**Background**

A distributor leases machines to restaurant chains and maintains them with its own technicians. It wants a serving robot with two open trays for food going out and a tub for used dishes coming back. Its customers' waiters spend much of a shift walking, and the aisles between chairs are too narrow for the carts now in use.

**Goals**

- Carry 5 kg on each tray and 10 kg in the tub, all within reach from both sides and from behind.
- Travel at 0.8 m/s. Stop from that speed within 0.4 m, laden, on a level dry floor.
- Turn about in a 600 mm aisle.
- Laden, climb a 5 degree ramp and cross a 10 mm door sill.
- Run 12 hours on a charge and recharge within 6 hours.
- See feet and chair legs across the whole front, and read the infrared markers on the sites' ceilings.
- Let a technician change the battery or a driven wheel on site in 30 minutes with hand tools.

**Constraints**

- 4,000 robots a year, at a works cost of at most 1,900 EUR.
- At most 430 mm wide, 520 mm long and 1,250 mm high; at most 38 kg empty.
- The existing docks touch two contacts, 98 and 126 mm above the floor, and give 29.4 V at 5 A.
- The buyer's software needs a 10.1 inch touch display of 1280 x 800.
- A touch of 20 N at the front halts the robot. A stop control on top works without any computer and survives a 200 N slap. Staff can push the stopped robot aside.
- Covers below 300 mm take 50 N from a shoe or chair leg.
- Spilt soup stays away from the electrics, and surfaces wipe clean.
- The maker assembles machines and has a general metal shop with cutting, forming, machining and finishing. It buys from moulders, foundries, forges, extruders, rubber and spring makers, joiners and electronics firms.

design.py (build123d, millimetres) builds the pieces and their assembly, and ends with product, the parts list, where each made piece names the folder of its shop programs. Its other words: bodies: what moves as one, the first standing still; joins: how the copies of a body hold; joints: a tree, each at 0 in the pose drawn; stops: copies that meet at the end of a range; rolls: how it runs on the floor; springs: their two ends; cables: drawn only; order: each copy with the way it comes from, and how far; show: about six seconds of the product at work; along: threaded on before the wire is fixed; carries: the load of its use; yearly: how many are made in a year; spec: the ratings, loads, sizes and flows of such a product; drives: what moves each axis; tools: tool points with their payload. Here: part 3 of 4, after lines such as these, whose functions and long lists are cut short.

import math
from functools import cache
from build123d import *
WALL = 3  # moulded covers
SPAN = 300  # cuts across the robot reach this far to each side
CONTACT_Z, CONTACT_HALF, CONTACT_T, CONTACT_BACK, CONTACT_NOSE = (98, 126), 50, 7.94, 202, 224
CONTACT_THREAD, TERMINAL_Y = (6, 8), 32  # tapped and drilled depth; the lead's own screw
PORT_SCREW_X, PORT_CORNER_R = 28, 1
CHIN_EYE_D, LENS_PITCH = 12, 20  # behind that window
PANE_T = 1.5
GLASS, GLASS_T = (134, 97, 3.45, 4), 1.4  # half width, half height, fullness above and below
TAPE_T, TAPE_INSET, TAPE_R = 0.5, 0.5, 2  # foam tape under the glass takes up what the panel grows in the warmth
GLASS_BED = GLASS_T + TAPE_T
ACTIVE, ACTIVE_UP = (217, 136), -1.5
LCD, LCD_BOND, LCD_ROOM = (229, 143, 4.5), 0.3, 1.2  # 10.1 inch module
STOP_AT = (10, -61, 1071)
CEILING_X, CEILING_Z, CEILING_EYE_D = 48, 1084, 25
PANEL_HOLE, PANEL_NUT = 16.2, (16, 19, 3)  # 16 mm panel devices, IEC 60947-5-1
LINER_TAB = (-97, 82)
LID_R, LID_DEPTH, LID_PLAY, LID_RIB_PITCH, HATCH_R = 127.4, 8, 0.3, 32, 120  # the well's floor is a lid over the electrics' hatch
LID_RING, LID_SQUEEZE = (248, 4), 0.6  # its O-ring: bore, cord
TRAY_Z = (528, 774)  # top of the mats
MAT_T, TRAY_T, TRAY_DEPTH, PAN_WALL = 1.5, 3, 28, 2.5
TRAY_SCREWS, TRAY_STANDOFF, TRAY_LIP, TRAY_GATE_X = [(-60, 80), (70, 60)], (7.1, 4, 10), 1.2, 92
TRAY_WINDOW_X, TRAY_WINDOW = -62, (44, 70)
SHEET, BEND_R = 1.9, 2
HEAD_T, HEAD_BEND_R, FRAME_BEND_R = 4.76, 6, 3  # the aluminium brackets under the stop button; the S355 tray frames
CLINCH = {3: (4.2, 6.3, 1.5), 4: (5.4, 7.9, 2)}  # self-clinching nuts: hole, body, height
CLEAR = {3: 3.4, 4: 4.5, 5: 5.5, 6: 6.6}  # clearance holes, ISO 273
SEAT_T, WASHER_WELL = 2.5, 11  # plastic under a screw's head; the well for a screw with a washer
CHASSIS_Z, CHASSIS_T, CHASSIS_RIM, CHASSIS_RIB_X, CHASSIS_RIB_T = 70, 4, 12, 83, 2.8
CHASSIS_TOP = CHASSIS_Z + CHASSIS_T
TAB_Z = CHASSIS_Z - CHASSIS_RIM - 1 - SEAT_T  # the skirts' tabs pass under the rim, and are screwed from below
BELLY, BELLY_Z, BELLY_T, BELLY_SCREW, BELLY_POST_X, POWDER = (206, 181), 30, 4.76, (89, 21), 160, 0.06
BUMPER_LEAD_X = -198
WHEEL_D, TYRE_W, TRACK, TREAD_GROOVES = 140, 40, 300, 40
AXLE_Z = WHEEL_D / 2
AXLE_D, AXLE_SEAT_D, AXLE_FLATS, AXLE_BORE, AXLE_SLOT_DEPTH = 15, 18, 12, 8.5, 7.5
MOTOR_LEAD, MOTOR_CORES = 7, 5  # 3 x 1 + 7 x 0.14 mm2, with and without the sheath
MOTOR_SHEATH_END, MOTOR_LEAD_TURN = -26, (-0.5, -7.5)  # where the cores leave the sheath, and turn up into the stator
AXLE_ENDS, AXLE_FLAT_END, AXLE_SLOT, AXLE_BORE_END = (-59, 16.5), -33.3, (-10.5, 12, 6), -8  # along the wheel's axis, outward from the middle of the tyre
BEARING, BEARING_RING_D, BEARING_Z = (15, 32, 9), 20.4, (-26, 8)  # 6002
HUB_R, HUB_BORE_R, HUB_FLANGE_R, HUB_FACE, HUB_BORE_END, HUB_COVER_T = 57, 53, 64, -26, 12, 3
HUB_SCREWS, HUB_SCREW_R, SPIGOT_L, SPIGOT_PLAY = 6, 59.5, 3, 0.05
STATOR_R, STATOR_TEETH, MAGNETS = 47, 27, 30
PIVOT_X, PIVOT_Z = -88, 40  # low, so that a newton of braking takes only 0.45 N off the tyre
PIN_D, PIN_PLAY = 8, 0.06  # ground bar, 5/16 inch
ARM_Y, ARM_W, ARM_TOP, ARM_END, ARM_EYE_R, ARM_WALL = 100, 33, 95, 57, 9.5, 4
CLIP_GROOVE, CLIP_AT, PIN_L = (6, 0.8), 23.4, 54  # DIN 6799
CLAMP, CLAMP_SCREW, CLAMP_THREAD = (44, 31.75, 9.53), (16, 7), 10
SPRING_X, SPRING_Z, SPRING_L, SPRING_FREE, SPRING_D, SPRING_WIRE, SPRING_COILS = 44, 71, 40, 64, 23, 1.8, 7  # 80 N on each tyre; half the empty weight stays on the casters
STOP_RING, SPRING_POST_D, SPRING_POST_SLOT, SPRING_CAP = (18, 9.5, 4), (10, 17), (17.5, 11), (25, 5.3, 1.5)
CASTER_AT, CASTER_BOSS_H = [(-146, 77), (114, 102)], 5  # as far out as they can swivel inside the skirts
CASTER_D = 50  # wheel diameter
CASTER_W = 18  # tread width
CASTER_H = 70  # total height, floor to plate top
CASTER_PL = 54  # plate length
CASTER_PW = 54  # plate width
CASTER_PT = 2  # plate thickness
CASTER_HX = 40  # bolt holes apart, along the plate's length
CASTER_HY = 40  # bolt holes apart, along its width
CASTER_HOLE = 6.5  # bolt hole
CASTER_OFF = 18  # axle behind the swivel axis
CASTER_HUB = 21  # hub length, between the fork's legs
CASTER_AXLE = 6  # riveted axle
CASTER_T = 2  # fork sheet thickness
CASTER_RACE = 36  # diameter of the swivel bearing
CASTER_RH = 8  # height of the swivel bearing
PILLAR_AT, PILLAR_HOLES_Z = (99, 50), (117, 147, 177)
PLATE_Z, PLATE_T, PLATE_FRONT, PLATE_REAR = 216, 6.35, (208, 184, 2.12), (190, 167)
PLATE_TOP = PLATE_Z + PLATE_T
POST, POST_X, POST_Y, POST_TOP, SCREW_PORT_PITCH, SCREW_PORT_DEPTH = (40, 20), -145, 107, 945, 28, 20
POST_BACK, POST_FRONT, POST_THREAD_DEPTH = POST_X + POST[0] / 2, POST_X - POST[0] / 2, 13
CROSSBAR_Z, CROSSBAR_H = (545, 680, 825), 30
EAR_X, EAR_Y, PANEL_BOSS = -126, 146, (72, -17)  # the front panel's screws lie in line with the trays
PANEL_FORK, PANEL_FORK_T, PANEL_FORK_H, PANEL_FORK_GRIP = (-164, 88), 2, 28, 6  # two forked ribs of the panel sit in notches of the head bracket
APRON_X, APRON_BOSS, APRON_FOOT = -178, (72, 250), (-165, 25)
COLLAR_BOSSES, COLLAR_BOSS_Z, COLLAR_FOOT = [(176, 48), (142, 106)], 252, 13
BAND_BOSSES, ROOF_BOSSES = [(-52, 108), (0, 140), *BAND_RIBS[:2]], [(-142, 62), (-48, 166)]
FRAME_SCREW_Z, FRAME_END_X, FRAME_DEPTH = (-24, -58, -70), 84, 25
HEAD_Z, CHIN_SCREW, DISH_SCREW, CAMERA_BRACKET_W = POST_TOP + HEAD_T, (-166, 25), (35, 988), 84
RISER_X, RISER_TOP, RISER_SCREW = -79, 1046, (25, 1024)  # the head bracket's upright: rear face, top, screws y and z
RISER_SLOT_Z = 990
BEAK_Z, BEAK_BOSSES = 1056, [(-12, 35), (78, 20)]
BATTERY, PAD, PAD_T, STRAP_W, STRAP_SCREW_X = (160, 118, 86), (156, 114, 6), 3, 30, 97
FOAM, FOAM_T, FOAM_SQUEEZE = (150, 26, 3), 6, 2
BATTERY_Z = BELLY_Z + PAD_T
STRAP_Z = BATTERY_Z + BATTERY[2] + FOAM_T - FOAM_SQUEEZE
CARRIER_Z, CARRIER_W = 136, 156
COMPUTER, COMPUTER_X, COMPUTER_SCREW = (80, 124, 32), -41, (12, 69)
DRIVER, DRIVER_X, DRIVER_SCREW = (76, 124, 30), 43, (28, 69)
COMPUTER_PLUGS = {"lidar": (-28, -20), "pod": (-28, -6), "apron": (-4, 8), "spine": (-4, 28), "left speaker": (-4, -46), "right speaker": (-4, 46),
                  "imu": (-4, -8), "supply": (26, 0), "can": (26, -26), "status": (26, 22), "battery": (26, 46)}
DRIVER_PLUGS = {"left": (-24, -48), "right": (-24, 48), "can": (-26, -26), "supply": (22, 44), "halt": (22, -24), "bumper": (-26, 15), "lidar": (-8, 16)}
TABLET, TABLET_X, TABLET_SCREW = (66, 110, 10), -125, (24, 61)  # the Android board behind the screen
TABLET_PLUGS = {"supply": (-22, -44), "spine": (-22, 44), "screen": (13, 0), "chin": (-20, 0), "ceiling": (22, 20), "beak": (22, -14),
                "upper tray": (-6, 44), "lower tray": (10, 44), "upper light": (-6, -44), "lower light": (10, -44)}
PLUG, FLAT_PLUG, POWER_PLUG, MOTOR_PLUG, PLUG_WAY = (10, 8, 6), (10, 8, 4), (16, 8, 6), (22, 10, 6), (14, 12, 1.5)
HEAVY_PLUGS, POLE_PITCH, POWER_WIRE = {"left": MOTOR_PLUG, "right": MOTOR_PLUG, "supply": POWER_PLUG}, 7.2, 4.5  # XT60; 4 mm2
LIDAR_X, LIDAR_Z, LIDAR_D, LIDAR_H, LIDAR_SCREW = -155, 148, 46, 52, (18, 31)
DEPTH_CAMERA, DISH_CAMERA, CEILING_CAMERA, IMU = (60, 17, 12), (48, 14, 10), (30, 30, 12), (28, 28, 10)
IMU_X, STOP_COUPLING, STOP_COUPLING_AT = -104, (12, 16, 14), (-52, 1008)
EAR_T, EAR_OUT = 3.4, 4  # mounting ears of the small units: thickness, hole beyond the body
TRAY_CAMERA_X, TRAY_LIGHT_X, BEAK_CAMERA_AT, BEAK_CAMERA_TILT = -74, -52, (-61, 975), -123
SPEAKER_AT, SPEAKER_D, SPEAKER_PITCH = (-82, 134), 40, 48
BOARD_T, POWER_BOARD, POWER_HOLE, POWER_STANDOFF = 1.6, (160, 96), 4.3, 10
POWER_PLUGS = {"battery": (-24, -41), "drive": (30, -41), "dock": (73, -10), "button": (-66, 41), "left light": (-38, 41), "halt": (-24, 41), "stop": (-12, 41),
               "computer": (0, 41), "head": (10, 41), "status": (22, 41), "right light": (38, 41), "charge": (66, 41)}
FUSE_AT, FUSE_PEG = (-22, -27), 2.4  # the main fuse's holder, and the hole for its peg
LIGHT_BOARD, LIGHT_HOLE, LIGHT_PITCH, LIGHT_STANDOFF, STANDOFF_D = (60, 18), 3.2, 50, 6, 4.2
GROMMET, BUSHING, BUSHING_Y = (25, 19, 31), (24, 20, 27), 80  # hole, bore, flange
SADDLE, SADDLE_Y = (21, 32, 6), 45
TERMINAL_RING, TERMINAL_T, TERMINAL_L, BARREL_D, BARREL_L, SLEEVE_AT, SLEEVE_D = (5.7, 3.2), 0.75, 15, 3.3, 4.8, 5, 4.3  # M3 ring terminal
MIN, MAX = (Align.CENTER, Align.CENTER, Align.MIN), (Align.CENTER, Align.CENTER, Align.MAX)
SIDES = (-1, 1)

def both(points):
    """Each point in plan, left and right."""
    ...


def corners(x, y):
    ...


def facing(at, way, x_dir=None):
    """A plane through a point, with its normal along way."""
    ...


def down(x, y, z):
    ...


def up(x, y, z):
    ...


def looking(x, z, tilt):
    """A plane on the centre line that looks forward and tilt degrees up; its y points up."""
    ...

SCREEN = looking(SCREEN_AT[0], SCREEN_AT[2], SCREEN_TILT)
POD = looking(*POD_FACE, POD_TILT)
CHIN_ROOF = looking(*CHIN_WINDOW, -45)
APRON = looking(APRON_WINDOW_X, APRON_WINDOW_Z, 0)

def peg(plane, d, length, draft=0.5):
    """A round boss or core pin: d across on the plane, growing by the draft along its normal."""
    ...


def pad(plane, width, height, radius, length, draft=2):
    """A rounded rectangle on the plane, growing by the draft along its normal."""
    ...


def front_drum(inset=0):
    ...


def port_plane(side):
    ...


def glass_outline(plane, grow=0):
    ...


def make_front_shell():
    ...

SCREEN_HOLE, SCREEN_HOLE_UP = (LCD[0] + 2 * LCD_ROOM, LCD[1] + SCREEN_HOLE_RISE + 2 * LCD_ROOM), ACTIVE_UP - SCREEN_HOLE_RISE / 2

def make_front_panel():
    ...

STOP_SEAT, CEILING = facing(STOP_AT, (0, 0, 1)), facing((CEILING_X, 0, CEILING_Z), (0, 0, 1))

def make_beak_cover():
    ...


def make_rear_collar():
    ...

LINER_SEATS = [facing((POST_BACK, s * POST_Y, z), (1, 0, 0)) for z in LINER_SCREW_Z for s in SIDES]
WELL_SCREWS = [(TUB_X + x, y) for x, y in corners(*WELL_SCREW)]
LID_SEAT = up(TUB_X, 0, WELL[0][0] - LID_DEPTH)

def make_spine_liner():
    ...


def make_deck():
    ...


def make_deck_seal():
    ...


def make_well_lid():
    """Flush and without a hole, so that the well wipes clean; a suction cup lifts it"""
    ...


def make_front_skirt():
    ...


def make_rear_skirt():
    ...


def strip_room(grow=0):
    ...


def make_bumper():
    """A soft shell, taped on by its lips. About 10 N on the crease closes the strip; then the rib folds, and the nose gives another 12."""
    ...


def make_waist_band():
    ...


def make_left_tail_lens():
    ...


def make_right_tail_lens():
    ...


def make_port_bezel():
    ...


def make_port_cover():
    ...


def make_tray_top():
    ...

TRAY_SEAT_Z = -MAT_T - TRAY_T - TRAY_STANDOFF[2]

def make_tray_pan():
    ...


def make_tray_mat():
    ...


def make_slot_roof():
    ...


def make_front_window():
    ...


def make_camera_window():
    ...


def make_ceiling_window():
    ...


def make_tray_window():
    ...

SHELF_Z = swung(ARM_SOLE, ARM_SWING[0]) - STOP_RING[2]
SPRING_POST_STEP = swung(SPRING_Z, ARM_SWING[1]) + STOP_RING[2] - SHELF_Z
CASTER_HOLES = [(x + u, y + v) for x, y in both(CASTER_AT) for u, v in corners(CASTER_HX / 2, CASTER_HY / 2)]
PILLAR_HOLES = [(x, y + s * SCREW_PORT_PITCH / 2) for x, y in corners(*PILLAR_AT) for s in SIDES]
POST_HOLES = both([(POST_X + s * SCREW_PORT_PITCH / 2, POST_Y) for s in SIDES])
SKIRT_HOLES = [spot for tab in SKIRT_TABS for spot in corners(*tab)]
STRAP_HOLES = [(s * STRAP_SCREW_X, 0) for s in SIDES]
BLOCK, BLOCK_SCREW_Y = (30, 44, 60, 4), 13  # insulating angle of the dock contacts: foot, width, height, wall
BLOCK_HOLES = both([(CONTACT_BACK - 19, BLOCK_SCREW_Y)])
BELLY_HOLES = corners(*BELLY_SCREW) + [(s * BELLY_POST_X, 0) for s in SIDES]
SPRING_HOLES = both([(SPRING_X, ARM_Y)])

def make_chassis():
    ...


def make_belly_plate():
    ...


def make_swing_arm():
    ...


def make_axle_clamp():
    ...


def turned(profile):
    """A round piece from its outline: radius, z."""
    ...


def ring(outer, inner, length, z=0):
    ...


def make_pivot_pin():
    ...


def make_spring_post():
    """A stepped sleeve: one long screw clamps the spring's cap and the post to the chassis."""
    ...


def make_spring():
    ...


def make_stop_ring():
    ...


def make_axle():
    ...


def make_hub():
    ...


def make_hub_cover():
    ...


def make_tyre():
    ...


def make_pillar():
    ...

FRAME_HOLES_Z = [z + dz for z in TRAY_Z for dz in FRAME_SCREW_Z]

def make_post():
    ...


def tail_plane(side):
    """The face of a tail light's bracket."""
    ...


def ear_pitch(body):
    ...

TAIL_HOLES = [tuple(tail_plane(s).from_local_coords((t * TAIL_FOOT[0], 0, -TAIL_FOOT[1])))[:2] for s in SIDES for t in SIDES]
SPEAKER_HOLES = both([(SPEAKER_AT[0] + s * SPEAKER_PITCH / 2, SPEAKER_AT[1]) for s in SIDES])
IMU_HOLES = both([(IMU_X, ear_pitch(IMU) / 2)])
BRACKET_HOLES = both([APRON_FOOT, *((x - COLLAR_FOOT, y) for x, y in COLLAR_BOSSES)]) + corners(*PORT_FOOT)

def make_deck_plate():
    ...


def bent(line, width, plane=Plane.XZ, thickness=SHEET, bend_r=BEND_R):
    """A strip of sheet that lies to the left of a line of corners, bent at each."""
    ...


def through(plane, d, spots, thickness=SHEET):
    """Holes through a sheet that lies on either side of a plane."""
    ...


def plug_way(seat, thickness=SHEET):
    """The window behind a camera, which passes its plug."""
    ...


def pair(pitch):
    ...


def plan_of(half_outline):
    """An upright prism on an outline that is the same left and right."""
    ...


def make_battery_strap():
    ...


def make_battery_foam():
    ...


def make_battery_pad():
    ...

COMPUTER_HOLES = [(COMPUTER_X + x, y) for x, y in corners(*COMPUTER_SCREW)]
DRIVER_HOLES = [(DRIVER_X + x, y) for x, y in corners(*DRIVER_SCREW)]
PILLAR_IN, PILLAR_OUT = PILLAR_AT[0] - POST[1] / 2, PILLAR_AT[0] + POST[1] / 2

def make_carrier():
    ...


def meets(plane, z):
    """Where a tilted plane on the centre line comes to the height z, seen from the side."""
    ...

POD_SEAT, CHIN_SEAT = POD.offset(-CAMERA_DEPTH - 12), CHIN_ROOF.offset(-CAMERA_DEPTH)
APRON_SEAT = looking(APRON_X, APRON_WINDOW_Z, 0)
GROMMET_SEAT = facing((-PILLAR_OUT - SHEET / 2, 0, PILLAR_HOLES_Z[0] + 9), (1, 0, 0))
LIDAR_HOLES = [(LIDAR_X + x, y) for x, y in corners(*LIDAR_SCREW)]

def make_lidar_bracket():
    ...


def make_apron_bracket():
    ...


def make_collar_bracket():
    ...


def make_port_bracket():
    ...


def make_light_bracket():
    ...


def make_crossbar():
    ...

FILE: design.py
def make_tray_frame():
    y, top, root, foot = POST_Y - POST[1] / 2 - 0.5, -MAT_T - TRAY_T, POST_X - 10, FRAME_SCREW_Z[-1] - 7
    ear_top, front = FRAME_SCREW_Z[0] + 9, POST_FRONT - SHEET
    with BuildPart() as frame:
        add(bent([(y, foot), (y, top), (-y, top), (-y, foot)], 2 * SPAN, Plane.YZ, bend_r=FRAME_BEND_R))
        with BuildSketch(Plane.XZ) as arm:  # two arms, deep at the posts
            Polygon((root, 0), (root, foot), (POST_BACK - 6, foot), (POST_BACK - 4, -FRAME_DEPTH), (15, -FRAME_DEPTH), (FRAME_END_X, -17), (FRAME_END_X, 0), align=None)
            fillet([v for v in arm.vertices() if v.Y < -20 and root + 1 < v.X < 0], 3)
        extrude(amount=SPAN, both=True, mode=Mode.INTERSECT)
        for s in SIDES:  # ears that lie on the posts' front faces, and tabs for the front panel
            add(bent([(root, s * y), (POST_FRONT, s * y), (POST_FRONT, s * (POST_Y + 7))][::s], ear_top - foot, Plane.XY.offset((ear_top + foot) / 2), bend_r=FRAME_BEND_R))
            add(bent([(root, top), (front, top), (front, PANEL_BOSS[1] - 7)], 14, Plane.XZ.offset(s * PANEL_BOSS[0]), bend_r=FRAME_BEND_R))
        with BuildSketch():  # windows leave two crossbars
            with Locations((8, 0), (-136, 0)):
                RectangleRounded(96, 124, 10)
        extrude(amount=-10, mode=Mode.SUBTRACT)
        web = Plane.XY.offset(top)
        add(through(web, TRAY_STANDOFF[0], both(TRAY_SCREWS)), mode=Mode.SUBTRACT)
        add(through(web, STANDOFF_D, both([(TRAY_LIGHT_X, LIGHT_PITCH / 2), (TRAY_CAMERA_X, ear_pitch(DISH_CAMERA) / 2)])), mode=Mode.SUBTRACT)
        screws = [PANEL_BOSS, *((POST_Y, z) for z in FRAME_SCREW_Z)]
        add(through(Plane.YZ.offset(POST_FRONT), CLEAR[4], [(s * side, z) for s in SIDES for side, z in screws]), mode=Mode.SUBTRACT)
    return frame.part


TABLET_HOLES = [(TABLET_X + x, y) for x, y in corners(*TABLET_SCREW)]
CEILING_SEAT = facing((CEILING_X, 0, BEAK_Z), (0, 0, 1), (0, 1, 0))
RISER, BEAK_SEAT = looking(RISER_X, RISER_SCREW[1], 0), looking(*BEAK_CAMERA_AT, BEAK_CAMERA_TILT)


def make_head_bracket():
    x, tab_edge = RISER_X - HEAD_T, LINER_TAB[0] + 5
    with BuildPart() as bracket:
        add(bent([(x, RISER_TOP), (x, HEAD_Z), (CHIN_SCREW[0] - 7, HEAD_Z)], 2 * POST_Y + POST[1], thickness=HEAD_T, bend_r=HEAD_BEND_R))
        add(plan_of([(-SPAN, 42), (CHIN_SCREW[0] - 8, 42), (POST_FRONT - 3, 96), (POST_FRONT - 3, 120), (POST_BACK, 120), (tab_edge, 91), (tab_edge, 68), (0, 68)]), mode=Mode.INTERSECT)
        for d, holes in ((CLEAR[6], POST_HOLES), (3, TABLET_HOLES), (4, both([LINER_TAB, CHIN_SCREW])), (BUSHING[0], both([(POST_X, BUSHING_Y)]))):
            add(through(Plane.XY.offset(HEAD_Z), d, holes, HEAD_T), mode=Mode.SUBTRACT)
        for d, (y, z) in ((CLEAR[4], RISER_SCREW), (4, DISH_SCREW)):
            add(through(looking(RISER_X, z, 0), d, pair(2 * y), HEAD_T), mode=Mode.SUBTRACT)
        add([pad(up(CHIN_SCREW[0] - 4, 0, POST_TOP), 20, 12, 5, HEAD_T, 0), pad(looking(RISER_X, RISER_SLOT_Z, 0), 50, 16, 7, HEAD_T, 0)], mode=Mode.SUBTRACT)  # cable ways
        with Locations(*[(x, y, HEAD_Z) for x, y in both([(PANEL_FORK[0] - 10, PANEL_FORK[1] + 1.7)])]):  # the notches' inner flanks centre the front panel
            Box(20, PANEL_FORK_T + 4, HEAD_T, align=MAX, mode=Mode.SUBTRACT)
    return bracket.part


def make_beak_bracket():
    with BuildPart() as bracket:
        add(bent([(BEAK_BOSSES[1][0] + 8, BEAK_Z), (RISER_X, BEAK_Z), (RISER_X, RISER_SLOT_Z + 10)], 88, thickness=HEAD_T, bend_r=HEAD_BEND_R))
        add(plan_of([(-SPAN, 44), (0, 44), (100, 26)]), mode=Mode.INTERSECT)
        for d, holes in ((CLEAR[4], both(BEAK_BOSSES)), (3, both([(CEILING_X, ear_pitch(CEILING_CAMERA) / 2)]))):
            add(through(Plane.XY.offset(BEAK_Z), d, holes, HEAD_T), mode=Mode.SUBTRACT)
        add([*through(RISER, 4, pair(2 * RISER_SCREW[0]), HEAD_T), plug_way(CEILING_SEAT, HEAD_T)], mode=Mode.SUBTRACT)
    return bracket.part


def camera_bracket(line, seat, foot, screw_y, notch):
    """A sharp V of sheet: one leg is screwed to the head bracket, the other carries a camera."""
    with BuildPart() as bracket:
        add(bent(line, CAMERA_BRACKET_W))
        add([*through(foot, CLEAR[4], pair(2 * screw_y)), plug_way(seat), notch], mode=Mode.SUBTRACT)
    return bracket.part


def make_chin_bracket():
    (x, y), top = CHIN_SCREW, HEAD_Z + SHEET
    with BuildPart() as bracket:
        line = [(x + 6, top), meets(CHIN_SEAT, top), meets(CHIN_SEAT, CHIN_SEAT.origin.Z - 8)]
        add(camera_bracket(line, CHIN_SEAT, looking(x, top, 90), y, pad(up(x + 3, 0, HEAD_Z), 22, 12, 5, SHEET, 0)))
        add(through(CHIN_SEAT, CLINCH[3][0], pair(ear_pitch(DEPTH_CAMERA))), mode=Mode.SUBTRACT)
    return bracket.part


def make_dish_camera_bracket():
    y, z = DISH_SCREW
    heel = BEAK_SEAT.origin.Z + (RISER_X - BEAK_SEAT.origin.X) * BEAK_SEAT.y_dir.Z / BEAK_SEAT.y_dir.X
    with BuildPart() as bracket:
        line = [(RISER_X, z + 7), (RISER_X, heel), meets(BEAK_SEAT, BEAK_SEAT.origin.Z + 5)]
        add(camera_bracket(line, BEAK_SEAT, looking(RISER_X, z, 0), y, pad(looking(RISER_X + SHEET, RISER_SLOT_Z + 7, 0), 50, 30, 7, SHEET, 0)))
        add(through(BEAK_SEAT, CLINCH[3][0], pair(ear_pitch(DISH_CAMERA))), mode=Mode.SUBTRACT)
    return bracket.part


def make_contact_block():
    foot, width, height, wall = BLOCK
    with BuildPart() as block:
        with BuildSketch(Plane.XZ):
            Polygon((0, 0), (foot, 0), (foot, wall), (wall, wall), (wall, height), (0, height), align=None)
        extrude(amount=width / 2, both=True)
        add([peg(up(CONTACT_BACK - x, y, 0), CLEAR[4], wall, 0) for x, y in BLOCK_HOLES], mode=Mode.SUBTRACT)
        add([peg(facing((0, s * BLOCK_SCREW_Y, z - CHASSIS_TOP), (1, 0, 0)), CLEAR[3], wall, 0) for z in CONTACT_Z for s in SIDES], mode=Mode.SUBTRACT)
    return block.part


def make_dock_contact():
    nose = CONTACT_NOSE - CONTACT_BACK
    with BuildPart() as contact:
        with BuildSketch() as plan:
            with BuildLine():
                Polyline((nose - 8, CONTACT_HALF), (0, CONTACT_HALF), (0, -CONTACT_HALF), (nose - 8, -CONTACT_HALF))
                ThreePointArc((nose - 8, -CONTACT_HALF), (nose, 0), (nose - 8, CONTACT_HALF))
            make_face()
            fillet(plan.vertices(), 4)
        extrude(amount=CONTACT_T / 2, both=True)
        for d, depth in zip((3, 2.5), CONTACT_THREAD):
            add([peg(facing((0, y, 0), (1, 0, 0)), d, depth, 0) for y in (-BLOCK_SCREW_Y, BLOCK_SCREW_Y, TERMINAL_Y)], mode=Mode.SUBTRACT)
    return contact.part


def make_stator():
    with BuildPart() as stator:
        add(turned([(AXLE_SEAT_D / 2, -4), (14, -4), (14, -2), (26, -2), (26, -11), (31, -11), (31, 10), (26, 10), (26, 2), (14, 2), (14, 7), (AXLE_SEAT_D / 2, 7)]))
        with Locations((0, 0, -0.5)):
            with PolarLocations(37.5, STATOR_TEETH):  # coils
                Box(14, 6.4, 28)
            with PolarLocations(STATOR_R - 1.7, STATOR_TEETH):  # pole shoes
                Box(3, 8.6, 21)
        with Locations((0, 19, -7)):  # terminal block
            Box(14, 8, 10)
    return stator.part


def make_magnet_ring():
    with BuildPart() as rotor:
        add(ring(2 * HUB_BORE_R - 0.06, 2 * STATOR_R + 1, 25, HUB_BORE_END - 25))
        with PolarLocations(STATOR_R + 1, MAGNETS):  # gaps between the magnets
            Box(4, 1, 40, mode=Mode.SUBTRACT)
    return rotor.part


def make_encoder_ring():
    return ring(42, 33, 2, BEARING_Z[0] + BEARING[2])


def make_encoder_reader():
    with BuildPart() as reader:
        with Locations((0, -19, -2)):
            Box(16, 8, 12.4, align=MAX)
    return reader.part


def make_bush():
    return turned([(PIN_D / 2, -4.5), (PIN_D / 2 + 0.6, -4.5), (PIN_D / 2 + 1, -3.7), (PIN_D / 2 + 1, 0), (7.5, 0), (7.5, 1), (PIN_D / 2, 1)])


def make_e_clip():
    with BuildPart() as clip:
        with BuildSketch():
            Circle(6)
            Circle(CLIP_GROOVE[0] / 2, mode=Mode.SUBTRACT)
            with Locations((4, 0)):
                Rectangle(8, 5.2, mode=Mode.SUBTRACT)
        extrude(amount=0.7)
    return clip.part


def make_caster_plate():
    with BuildPart() as plate:
        with Locations((0, 0, -CASTER_PT / 2)):
            Box(CASTER_PL, CASTER_PW, CASTER_PT)
        fillet(plate.edges().filter_by(Axis.Z), 2.5 * CASTER_PT)
        with GridLocations(CASTER_HX, CASTER_HY, 2, 2):
            Hole(CASTER_HOLE / 2)
        with Locations((0, 0, -CASTER_PT)):  # upper ball race
            Cone(0.36 * CASTER_RACE, 0.46 * CASTER_RACE, 0.45 * CASTER_RH, rotation=(180, 0, 0), align=(Align.CENTER, Align.CENTER, Align.MIN))
        floor = CASTER_PT + CASTER_RH + CASTER_T
        with Locations((0, 0, -floor / 2 - 0.2)):  # king pin, riveted under the fork
            Cylinder(CASTER_AXLE / 2 + 1, floor + 0.4 - CASTER_PT)
        with Locations((0, 0, -floor - 0.2)):
            Cone(0.8 * CASTER_AXLE + 1, 0.6 * CASTER_AXLE, 0.3 * CASTER_AXLE, rotation=(180, 0, 0), align=(Align.CENTER, Align.CENTER, Align.MIN))
        Cylinder(0.8 * CASTER_AXLE, CASTER_PT, mode=Mode.SUBTRACT)  # the pin's head lies sunk in the plate
    return plate.part


def make_caster_fork():
    top, axle = -CASTER_PT - CASTER_RH, CASTER_D / 2 - CASTER_H
    with BuildPart() as fork:
        with BuildSketch(Plane.YZ):  # bent sheet: a crown and two legs
            with Locations((0, top - CASTER_H)):
                RectangleRounded(CASTER_HUB + 2 * CASTER_T, 2 * CASTER_H, 2.5 * CASTER_T)
                RectangleRounded(CASTER_HUB, 2 * CASTER_H - 2 * CASTER_T, 1.5 * CASTER_T, mode=Mode.SUBTRACT)
        extrude(amount=2 * CASTER_D, both=True)
        with BuildSketch(Plane.XZ):  # outline from the side
            with Locations((-CASTER_OFF, axle)):
                Circle(1.3 * CASTER_AXLE)
            with Locations((0, top - CASTER_RH / 2)):
                Rectangle(CASTER_RACE, CASTER_RH)
            make_hull()
        extrude(amount=CASTER_D, both=True, mode=Mode.INTERSECT)
        with Locations((0, 0, top)):  # lower ball race
            Cone(CASTER_RACE / 2, 0.46 * CASTER_RACE, 0.5 * CASTER_RH, align=(Align.CENTER, Align.CENTER, Align.MIN))
        with Locations((0, 0, top)):
            Cylinder(CASTER_AXLE / 2 + 1.1, 3 * CASTER_RH, mode=Mode.SUBTRACT)
        with Locations(Location((-CASTER_OFF, 0, axle), (90, 0, 0))):
            Cylinder(CASTER_AXLE / 2, CASTER_HUB + 2 * CASTER_T)
        for side in (-1, 1):  # the axle's rivet heads
            with BuildSketch(Plane((-CASTER_OFF, side * (CASTER_HUB / 2 + CASTER_T), axle), (1, 0, 0), (0, side, 0))):
                Circle(0.8 * CASTER_AXLE)
            extrude(amount=0.25 * CASTER_AXLE)
    return fork.part

def make_caster_wheel():
    with BuildPart() as wheel:
        with Locations(Location((-CASTER_OFF, 0, CASTER_D / 2 - CASTER_H), (90, 0, 0))):
            Cylinder(CASTER_D / 2, CASTER_W)
        fillet(wheel.edges().filter_by(GeomType.CIRCLE), 0.16 * CASTER_W)
        for side in (-1, 1):
            with Locations(Location((-CASTER_OFF, side * CASTER_W / 2, CASTER_D / 2 - CASTER_H), (90, 0, 0))):
                Cylinder(0.38 * CASTER_D, 0.06 * CASTER_W, mode=Mode.SUBTRACT)  # the rim lies in from the tread
                Cylinder(0.33 * CASTER_D, 0.6 * CASTER_W, mode=Mode.SUBTRACT)
        with Locations(Location((-CASTER_OFF, 0, CASTER_D / 2 - CASTER_H), (90, 0, 0))):
            Cylinder(0.9 * CASTER_AXLE + 2, CASTER_HUB - 0.4)
            Cylinder(CASTER_AXLE / 2 + 0.1, 2 * CASTER_HUB, mode=Mode.SUBTRACT)
    return wheel.part


def keyed_plug(seat, size=PLUG):
    """A lead's plug in its socket, with a rib that lets it in one way round."""
    with BuildPart() as plug:
        with Locations(seat):
            Box(*size, align=MIN)
            with Locations((0, size[1] / 2, 0)):
                Box(3, 2, size[2] - 1, align=MIN)
    return plug.part


BATTERY_PLUG_Z = BATTERY_Z + BATTERY[2] + PLUG[1] / 2
BATTERY_PLUG, BATTERY_DATA = facing((62, POWER_PLUGS["battery"][0], BATTERY_PLUG_Z), (1, 0, 0)), facing((-30, 46, BATTERY_PLUG_Z), (0, 1, 0), (-1, 0, 0))


def make_battery():
    with BuildPart() as battery:
        with Locations((0, 0, BATTERY_Z)):
            Box(*BATTERY, align=MIN)
        fillet(battery.edges(), 4)
        add([keyed_plug(BATTERY_PLUG, POWER_PLUG), keyed_plug(BATTERY_DATA)])
    return battery.part


def cased_unit(size, screw, plugs, fins=0, heavy=None):
    """An electronic unit in a flanged case, with its keyed plugs on top."""
    with BuildPart() as unit:
        with BuildSketch():
            RectangleRounded(size[0], 2 * screw[1] + 10, 3)
            with Locations(*corners(*screw)):
                Circle(CLEAR[3] / 2, mode=Mode.SUBTRACT)
        extrude(amount=EAR_T)
        with BuildSketch():
            RectangleRounded(*size[:2], 3)
            if fins:
                with GridLocations((size[0] - 12) / fins, size[1], fins, 2):
                    Rectangle(3, 8, mode=Mode.SUBTRACT)
        extrude(amount=size[2])
        add([keyed_plug(up(x, y, size[2]), (heavy or {}).get(name, PLUG)) for name, (x, y) in plugs.items()])
    return unit.part


def eared_unit(size, lenses=(), lens=(8, 0.6), socket=down(0, 0, 0), plug=PLUG):
    """A small unit with two ears and a plug, its back on z = 0."""
    with BuildPart() as unit:
        with BuildSketch():
            SlotOverall(ear_pitch(size) + 8, 8)
            with Locations(*pair(ear_pitch(size))):
                Circle(CLEAR[3] / 2, mode=Mode.SUBTRACT)
        extrude(amount=EAR_T)
        with BuildSketch():
            RectangleRounded(*size[:2], 2)
        extrude(amount=size[2])
        for x in lenses:
            add(peg(up(x, 0, size[2]), *lens, 0))
        add(keyed_plug(socket, plug))
    return unit.part


IMU_SOCKET, LIDAR_SOCKET, SPEAKER_SOCKET = facing((0, -IMU[1] / 2, 5), (0, -1, 0)), facing((LIDAR_D / 2, -17, 7), (1, 0, 0)), facing((0, -10.5, 13), (0, -1, 0))
SCREEN_SOCKET = facing((0, -25, -GLASS_T - LCD_BOND - LCD[2] - PLUG[1] / 2), (-1, 0, 0))
LIDAR_OUTPUT = facing((LIDAR_D / 2, 17, 7), (1, 0, 0))  # it slows the servo driver


def make_lidar():
    with BuildPart() as lidar:
        with BuildSketch():
            RectangleRounded(46, 2 * LIDAR_SCREW[1] + 9, 4)
            with Locations(*corners(*LIDAR_SCREW)):
                Circle(CLEAR[3] / 2, mode=Mode.SUBTRACT)
        extrude(amount=EAR_T)
        with BuildSketch():
            RectangleRounded(46, 52, 4)
        extrude(amount=13)
        r = LIDAR_D / 2 - 0.2
        add(turned([(0, 13), (r, 13), (r, 28), (r - 1.5, 29), (r - 3, LIDAR_H - 2), (r - 5, LIDAR_H), (0, LIDAR_H)]))
        add([keyed_plug(socket) for socket in (LIDAR_SOCKET, LIDAR_OUTPUT)])
    return lidar.part


def make_speaker():
    r = SPEAKER_D / 2
    with BuildPart() as speaker:
        with BuildSketch():
            SlotOverall(SPEAKER_PITCH + 8, 9)
            with Locations(*pair(SPEAKER_PITCH)):
                Circle(CLEAR[3] / 2, mode=Mode.SUBTRACT)
        extrude(amount=EAR_T)
        add(turned([(0, 0), (r, 0), (r, 4), (12, 10), (12, 18), (0, 18)]))
        add(turned([(0, 0), (r - 3, 0), (6, 5), (0, 3)]), mode=Mode.SUBTRACT)  # cone
        add(keyed_plug(SPEAKER_SOCKET))
    return speaker.part


def make_screen_glass():
    with BuildPart() as glass:
        extrude(Face(glass_outline(Plane.XY)), amount=GLASS_T, dir=(0, 0, -1))
        with Locations((0, -ACTIVE[1] / 2 - 14)):  # the eye of the face camera
            Cylinder(4.5, 0.8, mode=Mode.SUBTRACT)
    return glass.part


def make_screen_tape():
    with BuildPart() as tape:
        with BuildSketch():
            add(Face(glass_outline(Plane.XY, -TAPE_INSET)))
            with Locations((0, SCREEN_HOLE_UP)):
                RectangleRounded(*SCREEN_HOLE, TAPE_R, mode=Mode.SUBTRACT)
        extrude(amount=TAPE_T)
    return tape.part


def make_screen_panel():
    with BuildPart() as panel:
        with Locations((0, ACTIVE_UP, -GLASS_T)):  # the active area, bonded to the glass
            Box(*ACTIVE, LCD_BOND, align=MAX)
        with Locations((0, ACTIVE_UP, -GLASS_T - LCD_BOND)):
            Box(*LCD, align=MAX)
        add(keyed_plug(SCREEN_SOCKET))
    return panel.part


def make_bumper_strip():
    with BuildPart() as strip:
        add(strip_room())
        add(front_drum(-0.1), mode=Mode.SUBTRACT)
    return strip.part


def make_stop_body():
    return turned([(0, -28), (7.5, -28), (7.5, -9.5), (8, -9.5), (8, 0), (10, 0), (10, 4), (6.7, 4), (6.7, -1), (0, -1)])


def make_stop_coupling():
    with BuildPart() as coupling:
        Box(*STOP_COUPLING)
        add(keyed_plug(facing((0, -STOP_COUPLING[1] / 2, 0), (0, -1, 0), (0, 0, 1))))
    return coupling.part


def make_stop_head():
    with BuildPart() as head:
        add(turned([(0, 3), (6.55, 3), (6.55, 9), (15, 9), (15, 27), (0, 27)]))
        fillet(head.edges().filter_by(GeomType.CIRCLE).group_by(Axis.Z)[-1], 2.5)
        with Locations((0, 0, 18)):  # grips to twist it by
            with PolarLocations(19, 8):
                Cylinder(4.7, 20, mode=Mode.SUBTRACT)
    return head.part


def make_power_button():
    return turned([(0, -22), (7, -22), (7, -14), (8, -14), (8, 0), (9, 0), (9, 1), (8, 1.8), (6.2, 1.8), (6, 1.2), (5.8, 1.8), (0, 1.8)])


def make_charging_socket():
    with BuildPart() as socket:
        add(turned([(0, -22), (6, -22), (6, -14), (8, -14), (8, 0), (9.5, 0), (9.5, 2), (7.8, 2), (7.8, 7), (6.5, 7), (6.5, -3), (0, -3)]))
        with Locations((0, 0, -3)):
            with PolarLocations(3.2, 3):
                Cylinder(1.1, 8, align=MIN)
    return socket.part


def make_panel_nut():
    thread, flats, height = PANEL_NUT
    with BuildPart() as part:
        with BuildSketch():
            RegularPolygon(flats / 2, 6, major_radius=False)
            Circle(thread / 2, mode=Mode.SUBTRACT)
        extrude(amount=height)
    return part.part


def make_clinch_nut(thread):
    hole, body, height = CLINCH[thread]
    return turned([(thread / 2, -0.9), (hole / 2, -0.9), (hole / 2, 0), (body / 2, 0), (body / 2, height), (thread / 2, height)])


def make_lid_ring():
    bore, cord = LID_RING
    with BuildPart() as part:
        Torus((bore + cord) / 2, cord / 2)
    return part.part


def make_grommet():
    hole, bore, flange = (d / 2 for d in GROMMET)
    return turned([(bore, -3), (flange, -3), (flange, -1), (hole, -1), (hole, 1), (flange, 1), (flange, 3), (bore, 3)])


def make_snap_bushing():
    hole, bore, flange = (d / 2 for d in BUSHING)
    under = -HEAD_T - 0.1
    return turned([(bore, under - 2.5), (hole - 0.4, under - 2.5), (hole + 0.35, under), (hole - 0.05, under), (hole - 0.05, 0), (flange, 0), (flange, 1.5), (bore, 1.5)])


def make_axle_grommet():
    bore, seat = MOTOR_LEAD / 2 + 0.1, AXLE_BORE / 2 + 0.15
    return turned([(bore, -1.5), (5.5, -1.5), (5.5, 0), (seat, 0), (seat, 4), (seat - 0.4, 5), (bore, 5)])


def make_lead_seal():
    bend_r, (y, z) = 3.1 * MOTOR_CORES, MOTOR_LEAD_TURN
    with BuildPart() as seal:
        with BuildSketch(facing((0, AXLE_SEAT_D / 2 - 4.5, AXLE_SLOT[0]), (0, 1, 0), (0, 0, 1))):
            SlotOverall(*AXLE_SLOT[1:])
        extrude(amount=4)
        with Locations((0, y + bend_r, z - bend_r)):
            Torus(bend_r, MOTOR_CORES / 2 + 0.1, rotation=(0, 90, 0), mode=Mode.SUBTRACT)
    return seal.part


def make_ring_terminal():
    with BuildPart() as terminal:
        with BuildSketch():
            Circle(TERMINAL_RING[0] / 2)
            with Locations((SLEEVE_AT / 2 - 0.1, 0)):
                Rectangle(SLEEVE_AT - 0.2, 0.85 * BARREL_D)  # the neck, which runs into the barrel
            Circle(TERMINAL_RING[1] / 2, mode=Mode.SUBTRACT)
        extrude(amount=TERMINAL_T)
        with BuildSketch(Plane.YZ.offset(SLEEVE_AT - 0.8)):
            with Locations((0, BARREL_D / 2)):
                Circle(BARREL_D / 2)
                Circle(BARREL_D / 2 - TERMINAL_T, mode=Mode.SUBTRACT)
        extrude(amount=BARREL_L)
    return terminal.part


def make_terminal_sleeve():
    with BuildPart() as sleeve:
        with BuildSketch(Plane.YZ.offset(SLEEVE_AT)):
            with Locations((0, BARREL_D / 2)):
                Circle(SLEEVE_D / 2)
                Circle(BARREL_D / 2 + 0.03, mode=Mode.SUBTRACT)
        extrude(amount=TERMINAL_L - SLEEVE_AT)
        fillet(sleeve.edges().filter_by(GeomType.CIRCLE).group_by(Axis.X)[-1].sort_by(SortBy.RADIUS)[-1], 0.2)
    return sleeve.part


def make_cable_saddle():
    depth, width, height = SADDLE
    with BuildPart() as saddle:
        with BuildSketch():
            RectangleRounded(depth, width, 2)
            RectangleRounded(depth - 3, width - 3, 1, mode=Mode.SUBTRACT)
            with Locations((depth / 2, 0)):  # the leads are pushed in here
                Rectangle(4, 1, mode=Mode.SUBTRACT)
        extrude(amount=height / 2, both=True)
    return saddle.part


def make_board_standoff():
    thread, pitch, length, stud, flats = 4, 0.7, POWER_STANDOFF, 8, 7
    with BuildPart() as part:
        Cylinder(0.59 * flats, length, align=MIN)
        chamfer(part.edges().filter_by(GeomType.CIRCLE), 0.08 * flats)
        with BuildSketch():
            RegularPolygon(flats / 2, 6, major_radius=False, rotation=30)
        extrude(amount=length, mode=Mode.INTERSECT)
        with Locations((0, 0, length)):
            Cylinder(thread / 2, 2 * thread, align=MAX, mode=Mode.SUBTRACT)
        Cylinder(thread / 2 - 0.65 * pitch, 1.5 * pitch, align=MAX)  # undercut
        with Locations((0, 0, -1.5 * pitch)):
            Cylinder(thread / 2, stud - 1.5 * pitch, align=MAX)
        chamfer(part.edges().group_by(Axis.Z)[0], 0.6 * pitch)
    return part.part


def bare_board(size, d, holes):
    with BuildPart() as board:
        with BuildSketch():
            RectangleRounded(*size, 2)
            with Locations(*holes):
                Circle(d / 2, mode=Mode.SUBTRACT)
        extrude(amount=BOARD_T)
    return board.part


POWER_HOLES = corners(PILLAR_AT[1], (PILLAR_HOLES_Z[2] - PILLAR_HOLES_Z[0]) / 2)


def make_power_board():
    with BuildPart() as board:
        add(bare_board(POWER_BOARD, POWER_HOLE, POWER_HOLES))
        with Locations(FUSE_AT):
            Hole(FUSE_PEG / 2)
    return board.part


def make_light_board():
    return bare_board(LIGHT_BOARD, LIGHT_HOLE, pair(LIGHT_PITCH))


HEADS = {"ISO7380": {3: (5.7, 1.65, 2), 4: (7.6, 2.2, 2.5), 5: (9.5, 2.75, 3), 6: (10.5, 3.3, 4)},
         "ISO4762": {4: (7, 4, 3), 5: (8.5, 5, 4), 6: (10, 6, 5)}, "TAPPING": {3.5: (6.6, 2.9, 0)}, "SEMS": {4: (10, 3, 2.5)}}  # head across, high; key


@cache
def make_screw(standard, d, length):
    across_head, high, key = HEADS[standard][d]
    r, head = d / 2, across_head / 2
    tip = [(0, -length), (0.8 * r, -length), (r, 0.2 * r - length)] if key else [(0, -length), (0.2 * r, -length), (r, 1.6 * r - length)]
    crown = {"ISO7380": [(r, 0), (head, 0), (head, 0.2 * high), (0.8 * head, 0.65 * high), (0.5 * head, high)],
             "ISO4762": [(r, 0), (head, 0), (head, 0.9 * high), (0.9 * head, high)],
             "TAPPING": [(r, 0), (head, 0), (head, 0.6 * high), (0.7 * head, high)],
             "SEMS": [(r, 0), (head, 0), (head, 0.27 * high), (0.76 * head, 0.27 * high), (0.76 * head, 0.4 * high), (0.6 * head, 0.75 * high), (0.38 * head, high)]}[standard]
    with BuildPart() as screw:
        add(turned([*tip, *crown, (0, high)]))
        with BuildSketch(Plane.XY.offset(high)):
            if key:
                RegularPolygon(key / 2, 6, major_radius=False)
            else:
                Rectangle(3.4, 0.8)
                Rectangle(0.8, 3.4)
        extrude(amount=-0.55 * high if key else -1.5, mode=Mode.SUBTRACT)
    return screw.part


# ================================================================ where things go
HANDS = {-1: "left", 1: "right"}
WHEELS = [facing((0, s * TRACK / 2, AXLE_Z), (0, s, 0), (-s, 0, 0)) for s in SIDES]
PIVOTS = [facing((PIVOT_X, s * ARM_Y, PIVOT_Z), (0, t, 0), (0, 0, 1)) for s in SIDES for t in SIDES]
POWER = facing((PILLAR_OUT + POWER_STANDOFF, 0, PILLAR_HOLES_Z[1]), (1, 0, 0))
FRAME_UNDER = -MAT_T - TRAY_T - SHEET
LIGHT_LIFT = LIGHT_STANDOFF - SHEET
DISH_SEATS = [facing((TRAY_CAMERA_X, 0, z + FRAME_UNDER - LIGHT_LIFT), (0, 0, -1), (0, 1, 0)) for z in TRAY_Z] + [BEAK_SEAT]
LIGHT_SEATS = [tail_plane(s) for s in SIDES] + [facing((TRAY_LIGHT_X, 0, z + FRAME_UNDER), (0, 0, -1), (0, -1, 0)) for z in TRAY_Z]
SPEAKERS = [facing((SPEAKER_AT[0], s * SPEAKER_AT[1], PLATE_TOP), (0, 0, 1), (s, 0, 0)) for s in SIDES]
IMU_SEAT, LIDAR_SEAT = facing((IMU_X, 0, PLATE_TOP), (0, 0, 1), (0, 1, 0)), up(LIDAR_X, 0, LIDAR_Z)
COUPLING_X = RISER_X - HEAD_T - STOP_COUPLING[0] / 2
TERMINALS = [facing((CONTACT_BACK, TERMINAL_Y, z), (-1, 0, 0), (0, 0, 1)) for z in CONTACT_Z]


def on(plane, spots, lift=0):
    return [Plane(plane.from_local_coords((u, v, lift)), plane.x_dir, plane.z_dir) for u, v in spots]


def from_above(spots, z):
    return [up(x, y, z) for x, y in spots]


def from_below(spots, z):
    return [down(x, y, z) for x, y in spots]


def lengthwise(way, x, y, heights):
    return [facing((x, s * y, z), (way, 0, 0)) for z in heights for s in SIDES]


# Screws that clamp metal are set with medium threadlocker. None gets near plastics: washer screws have a dry nylon patch, and take 0.5 N m (10 to 13 MPa)
SCREWS = {  # each kind: its standard, and for each job the faces that its heads bear on
    "Screw M3x5": (("ISO7380", 3, 5), {
        "terminals": [seat.offset(TERMINAL_T) for seat in TERMINALS],
        **{f"light {k}": on(seat, pair(LIGHT_PITCH), LIGHT_LIFT + BOARD_T) for k, seat in enumerate(LIGHT_SEATS, 1)}}),
    "Screw M3x8": (("ISO7380", 3, 8), {
        "units": from_above(COMPUTER_HOLES + DRIVER_HOLES, CARRIER_Z + EAR_T),
        "lidar": from_above(LIDAR_HOLES, LIDAR_Z + EAR_T),
        "tablet": from_above(TABLET_HOLES, HEAD_Z + EAR_T),
        "ceiling camera": on(CEILING_SEAT, pair(ear_pitch(CEILING_CAMERA)), EAR_T),
        **{f"depth camera {k}": on(seat, pair(ear_pitch(DEPTH_CAMERA)), EAR_T) for k, seat in enumerate((POD_SEAT, APRON_SEAT, CHIN_SEAT), 1)},
        **{f"dish camera {k}": on(seat, pair(ear_pitch(DISH_CAMERA)), EAR_T) for k, seat in enumerate(DISH_SEATS, 1)},
        **{f"hub {k}": [Plane(wheel.from_local_coords(spot.position + (0, 0, HUB_FACE - HUB_COVER_T)), wheel.x_dir, -wheel.z_dir)
                        for spot in PolarLocations(HUB_SCREW_R, HUB_SCREWS)] for k, wheel in enumerate(WHEELS, 1)},
        "contacts": lengthwise(-1, CONTACT_BACK - BLOCK[3], BLOCK_SCREW_Y, CONTACT_Z),
        "deck units": from_above(SPEAKER_HOLES + IMU_HOLES, PLATE_TOP + EAR_T)}),
    "Screw M4x8": (("ISO7380", 4, 8), {
        "strap": from_above(STRAP_HOLES, CHASSIS_TOP + SHEET),
        "carrier": [seat for s in SIDES for seat in lengthwise(-s, s * (PILLAR_IN - SHEET), PILLAR_AT[1], PILLAR_HOLES_Z[1:2])],
        "lidar bracket": lengthwise(-1, -PILLAR_OUT - SHEET, PILLAR_AT[1], PILLAR_HOLES_Z[:1]),
        "power board": on(POWER, POWER_HOLES, BOARD_T),
        "brackets": from_above(BRACKET_HOLES, PLATE_TOP + SHEET),
        "chin bracket": from_above(both([CHIN_SCREW]), HEAD_Z + SHEET),
        "dish camera bracket": lengthwise(1, RISER_X + SHEET, DISH_SCREW[0], DISH_SCREW[1:])}),
    "Screw M4x10": (("ISO7380", 4, 10), {"beak": lengthwise(-1, RISER_X - HEAD_T, RISER_SCREW[0], RISER_SCREW[1:])}),
    "Screw M4x12": (("ISO7380", 4, 12), {
        "belly": from_below(BELLY_HOLES, BELLY_Z - BELLY_T - 2 * POWDER),
        "tail lights": from_above(TAIL_HOLES, PLATE_TOP),
        "tray frames": lengthwise(-1, POST_FRONT - SHEET, POST_Y, FRAME_HOLES_Z),
        "crossbars": [facing((POST_X, s * (POST_Y + POST[1] / 2 + SHEET), z), (0, s, 0)) for z in CROSSBAR_Z for s in SIDES]}),
    "Washer screw M4x12": (("SEMS", 4, 12), {
        "contact block": from_above(BLOCK_HOLES, CHASSIS_TOP + BLOCK[3]),
        "skirts": from_below(SKIRT_HOLES, TAB_Z),
        "ports": [seat for s in SIDES for seat in on(port_plane(s), pair(2 * PORT_SCREW_X), SEAT_T)],
        "deck": from_above(WELL_SCREWS, PLATE_TOP + SEAT_T),
        "liner": from_above(both([LINER_TAB]), HEAD_Z + SEAT_T) + [seat.offset(SEAT_T) for seat in LINER_SEATS],
        **{f"tray {k}": from_below(both(TRAY_SCREWS), z + TRAY_SEAT_Z - SEAT_T) for k, z in enumerate(TRAY_Z, 1)}}),
    "Cap screw M4x16": (("ISO4762", 4, 16), {
        f"clamp {k}": from_below([(x, s * ARM_Y + y) for x, y in corners(*CLAMP_SCREW)], AXLE_Z - AXLE_FLATS / 2 - CLAMP[2]) for k, s in enumerate(SIDES, 1)}),
    "Cap screw M5x80": (("ISO4762", 5, 80), {"springs": from_above(SPRING_HOLES, SPRING_Z + SPRING_L + SPRING_CAP[2])}),
    "Screw M6x12": (("ISO7380", 6, 12), {"casters": from_below(CASTER_HOLES, CHASSIS_Z - CASTER_T)}),
    "Cap screw M6x20": (("ISO4762", 6, 20), {
        "pillars": from_below(PILLAR_HOLES, CHASSIS_Z),
        "deck plate": from_above(PILLAR_HOLES, PLATE_TOP),
        "posts": from_below(POST_HOLES, PLATE_Z),
        "head bracket": from_above(POST_HOLES, HEAD_Z)}),
    "Tapping screw": (("TAPPING", 3.5, 13), {
        "roof": from_above(both(ROOF_BOSSES), PLATE_TOP),
        "band": from_above(both(BAND_BOSSES), PLATE_TOP),
        "shell": lengthwise(1, EAR_X + SHEET, EAR_Y, CROSSBAR_Z) + lengthwise(1, APRON_X + SHEET, APRON_BOSS[0], APRON_BOSS[1:]),
        "panel": lengthwise(1, POST_FRONT, PANEL_BOSS[0], [z + PANEL_BOSS[1] for z in TRAY_Z]),
        "collar": [facing((x - SHEET, y, COLLAR_BOSS_Z), (-1, 0, 0)) for x, y in both(COLLAR_BOSSES)],
        "beak cover": from_below(both(BEAK_BOSSES), BEAK_Z - HEAD_T)}),
}


def screws(kind):
    size, jobs = SCREWS[kind]
    return [seat.location * make_screw(*size) for seats in jobs.values() for seat in seats]


def screws_of(job):
    """The names and seats of the screws that do a job."""
    every = {kind: [(name, seat) for name, seats in jobs.items() for seat in seats] for kind, (_, jobs) in SCREWS.items()}
    return {f"{kind}-{k}": seat for kind, seats in every.items() for k, (name, seat) in enumerate(seats, 1) if name == job}


def nuts_for(job, clamped):
    """The seats of a job's clinch nuts, on the far side of the sheet."""
    return [Plane(seat.offset(-clamped - SHEET).origin, seat.x_dir, -seat.z_dir) for seat in screws_of(job).values()]


CLINCHED = {  # each kind: the sheet pieces that it is pressed into, and where
    "Clinch nut M3": {"Carrier-1": nuts_for("units", EAR_T), "Lidar bracket-1": nuts_for("lidar", EAR_T) + nuts_for("depth camera 1", EAR_T),
                      "Apron bracket-1": nuts_for("depth camera 2", EAR_T), "Chin bracket-1": nuts_for("depth camera 3", EAR_T),
                      "Dish camera bracket-1": nuts_for("dish camera 3", EAR_T)},
    "Clinch nut M4": {f"{name}-{k}": nuts_for(job, clamped)[2 * k - 2:2 * k]
                      for name, job, clamped in (("Port bracket", "ports", SEAT_T), ("Light bracket", "tail lights", PLATE_T)) for k in (1, 2)},
    "Clinch standoff": {**{f"Light bracket-{k + 1}": on(LIGHT_SEATS[k], pair(LIGHT_PITCH), -SHEET) for k in (0, 1)},
                        **{f"Tray frame-{k + 1}": on(LIGHT_SEATS[k + 2], pair(LIGHT_PITCH), -SHEET) + on(DISH_SEATS[k], pair(ear_pitch(DISH_CAMERA)), -LIGHT_STANDOFF) for k in (0, 1)}},
    "Tray standoff": {f"Tray frame-{k}": from_below(both(TRAY_SCREWS), z + FRAME_UNDER + SHEET) for k, z in enumerate(TRAY_Z, 1)},
}


def clinched(kind):
    """The names of a kind of pressed-in fastener, each with its sheet piece and seat."""
    return [(f"{kind}-{k}", *place) for k, place in enumerate([(sheet, seat) for sheet, seats in CLINCHED[kind].items() for seat in seats], 1)]


def seats_of(kind):
    return [seat for _, _, seat in clinched(kind)]


def copies(piece, places):
    return [(place.location if isinstance(place, Plane) else place) * piece for place in places]


if __name__ == "__main__":
    casters = [Location((x, y, CHASSIS_Z), (0, 0, 180)) for x, y in both(CASTER_AT)]
    bearings = [wheel.offset(z) for wheel in WHEELS for z in BEARING_Z]
    trays = [Pos(0, 0, z) for z in TRAY_Z]
    ports = [port_plane(s) for s in SIDES]
    assembly = Compound(children=[
        make_chassis(),  # Chassis-1
        Pos(0, 0, -POWDER) * make_belly_plate(),  # Belly plate-1
        *copies(make_caster_plate(), casters),  # Caster plate
        *copies(make_caster_fork(), casters),  # Caster fork
        *copies(make_caster_wheel(), casters),  # Caster wheel
        *copies(make_swing_arm(), [Pos(0, s * ARM_Y, 0) for s in SIDES]),  # Swing arm
        *copies(make_bush(), [pivot.offset(ARM_W / 2 - 0.05) for pivot in PIVOTS]),  # Bush
        *copies(make_pivot_pin(), PIVOTS[::2]),  # Pivot pin
        *copies(make_e_clip(), [pivot.offset(CLIP_AT + 0.05) for pivot in PIVOTS]),  # Retaining clip
        *copies(make_axle_clamp(), [Pos(0, s * ARM_Y, AXLE_Z - AXLE_FLATS / 2) for s in SIDES]),  # Axle clamp
        *copies(make_spring_post(), from_above(SPRING_HOLES, SHELF_Z)),  # Spring post
        *copies(make_stop_ring(), from_above(SPRING_HOLES, SHELF_Z) + from_below(SPRING_HOLES, SHELF_Z + SPRING_POST_STEP)),  # Stop ring
        *copies(make_spring(), from_above(SPRING_HOLES, SPRING_Z)),  # Spring
        *copies(ring(*SPRING_CAP), from_above(SPRING_HOLES, SPRING_Z + SPRING_L)),  # Spring cap
        *copies(make_axle(), WHEELS),  # Axle
        *copies(make_axle_grommet(), [wheel.offset(AXLE_ENDS[0]) for wheel in WHEELS]),  # Axle grommet
        *copies(make_lead_seal(), WHEELS),  # Lead seal
        *copies(make_stator(), WHEELS),  # Motor stator
        *copies(make_magnet_ring(), WHEELS),  # Motor rotor
        *copies(make_encoder_ring(), WHEELS),  # Encoder ring
        *copies(make_encoder_reader(), WHEELS),  # Encoder reader
        *copies(ring(BEARING_RING_D, BEARING[0], BEARING[2]), bearings),  # Bearing inner ring
        *copies(ring(BEARING[1], BEARING_RING_D + 0.2, BEARING[2]), bearings),  # Bearing outer ring
        *copies(make_hub(), WHEELS),  # Hub
        *copies(make_hub_cover(), WHEELS),  # Hub cover
        *copies(make_tyre(), WHEELS),  # Tyre
        *copies(make_pillar(), [Location((x, y, 0), (0, 0, 90)) for x, y in corners(*PILLAR_AT)]),  # Pillar
        Pos(0, 0, BATTERY_Z - PAD_T) * make_battery_pad(),  # Battery pad-1
        make_battery(),  # Battery-1
        Pos(0, 0, STRAP_Z - FOAM_T) * make_battery_foam(),  # Battery foam-1
        make_battery_strap(),  # Battery strap-1
        make_carrier(),  # Carrier-1
        Pos(COMPUTER_X, 0, CARRIER_Z) * cased_unit(COMPUTER, COMPUTER_SCREW, COMPUTER_PLUGS, 10),  # Navigation computer-1
        Pos(DRIVER_X, 0, CARRIER_Z) * cased_unit(DRIVER, DRIVER_SCREW, DRIVER_PLUGS, 10, HEAVY_PLUGS),  # Servo driver-1
        *copies(make_board_standoff(), on(POWER, POWER_HOLES, -POWER_STANDOFF)),  # Board standoff
        POWER.location * make_power_board(),  # Power board-1
        make_lidar_bracket(),  # Lidar bracket-1
        GROMMET_SEAT.location * make_grommet(),  # Grommet-1
        LIDAR_SEAT.location * make_lidar(),  # Lidar-1
        *copies(eared_unit(DEPTH_CAMERA, (-LENS_PITCH, 0, LENS_PITCH)), [POD_SEAT, APRON_SEAT, CHIN_SEAT]),  # Depth camera
        Location((CONTACT_BACK, 0, CHASSIS_TOP), (0, 0, 180)) * make_contact_block(),  # Contact block-1
        *copies(make_dock_contact(), [Pos(CONTACT_BACK, 0, z) for z in CONTACT_Z]),  # Dock contact
        *copies(make_ring_terminal(), TERMINALS),  # Ring terminal
        *copies(make_terminal_sleeve(), TERMINALS),  # Terminal sleeve
        make_front_skirt(),  # Front skirt-1
        make_rear_skirt(),  # Rear skirt-1
        make_bumper_strip(),  # Safety edge-1
        make_bumper(),  # Bumper-1
        make_waist_band(),  # Waist band-1
        make_left_tail_lens(),  # Left tail lens-1
        make_right_tail_lens(),  # Right tail lens-1
        make_deck_plate(),  # Deck plate-1
        make_slot_roof(),  # Slot roof-1
        IMU_SEAT.location * eared_unit(IMU, socket=IMU_SOCKET),  # Inertial unit-1
        *copies(make_speaker(), SPEAKERS),  # Speaker
        make_apron_bracket(),  # Apron bracket-1
        *copies(make_collar_bracket(), [Pos(x, y, 0) for x, y in both(COLLAR_BOSSES)]),  # Collar bracket
        *copies(make_port_bracket(), [Rot(0, 0, 180), Rot(0, 0, 0)]),  # Port bracket
        *copies(make_light_bracket(), LIGHT_SEATS[:2]),  # Light bracket
        *copies(ring(STANDOFF_D, 3, LIGHT_STANDOFF), seats_of("Clinch standoff")),  # Clinch standoff
        *copies(ring(*TRAY_STANDOFF), seats_of("Tray standoff")),  # Tray standoff
        *copies(make_clinch_nut(3), seats_of("Clinch nut M3")),  # Clinch nut M3
        *copies(make_clinch_nut(4), seats_of("Clinch nut M4")),  # Clinch nut M4
        *copies(make_light_board(), [seat.offset(LIGHT_LIFT) for seat in LIGHT_SEATS]),  # Light board
        *copies(make_post(), [Pos(POST_X, s * POST_Y, 0) for s in SIDES]),  # Post
        *copies(make_crossbar(), [Pos(0, 0, z) for z in CROSSBAR_Z]),  # Crossbar
        *copies(make_cable_saddle(), [Pos(POST_FRONT + SADDLE[0] / 2, s * SADDLE_Y, z) for z in CROSSBAR_Z for s in SIDES]),  # Cable saddle
        *copies(make_tray_frame(), trays),  # Tray frame
        *copies(eared_unit(DISH_CAMERA, (-14, 14), plug=FLAT_PLUG), DISH_SEATS),  # Dish camera
        make_head_bracket(),  # Head bracket-1
        *copies(make_snap_bushing(), [*from_above(both([(POST_X, BUSHING_Y)]), HEAD_Z), up(BUMPER_LEAD_X, 0, CHASSIS_TOP)]),  # Snap bushing
        Pos(COUPLING_X, *STOP_COUPLING_AT) * make_stop_coupling(),  # Stop coupling-1
        make_chin_bracket(),  # Chin bracket-1
        make_dish_camera_bracket(),  # Dish camera bracket-1
        Pos(TABLET_X, 0, HEAD_Z) * cased_unit(TABLET, TABLET_SCREW, TABLET_PLUGS),  # Android computer-1
        make_beak_bracket(),  # Beak bracket-1
        CEILING_SEAT.location * eared_unit(CEILING_CAMERA, (0,), (16, 13)),  # Ceiling camera-1
        make_front_shell(),  # Front shell-1
        make_front_panel(),  # Front panel-1
        make_rear_collar(),  # Rear collar-1
        make_deck(),  # Deck-1
        make_deck_seal(),  # Deck seal-1
        LID_SEAT.location * make_well_lid(),  # Well lid-1
        LID_SEAT.offset(LID_DEPTH - WALL - LID_RING[1] / 2).location * make_lid_ring(),  # Lid ring-1
        make_spine_liner(),  # Spine liner-1
        make_beak_cover(),  # Beak cover-1

        APRON.location * make_front_window(),  # Front window-1
        *copies(make_camera_window(), [POD, CHIN_ROOF]),  # Camera window
        Pos(CEILING_X, 0, CEILING_Z - PANE_T) * make_ceiling_window(),  # Ceiling window-1
        SCREEN.offset(-GLASS_BED).location * make_screen_tape(),  # Screen tape-1
        SCREEN.location * make_screen_glass(),  # Screen glass-1
        SCREEN.location * make_screen_panel(),  # Screen panel-1
        Pos(STOP_AT) * make_stop_body(),  # Stop button body-1
        Pos(STOP_AT) * make_stop_head(),  # Stop button head-1
        *copies(make_port_bezel(), ports),  # Port bezel
        *copies(make_port_cover(), ports),  # Port cover
        ports[0].offset(SEAT_T).location * make_power_button(),  # Power button-1
        ports[1].offset(SEAT_T).location * make_charging_socket(),  # Charging socket-1
        *copies(make_panel_nut(), [*(port.offset(-SHEET - PANEL_NUT[2]) for port in ports), STOP_SEAT.offset(-WALL - PANEL_NUT[2])]),  # Panel nut
        *copies(make_tray_pan(), trays),  # Tray pan
        *copies(make_tray_window(), [Pos(TRAY_WINDOW_X, 0, z - TRAY_DEPTH + PAN_WALL) for z in TRAY_Z]),  # Tray window
        *copies(make_tray_top(), trays),  # Tray top
        *copies(make_tray_mat(), trays),  # Tray mat
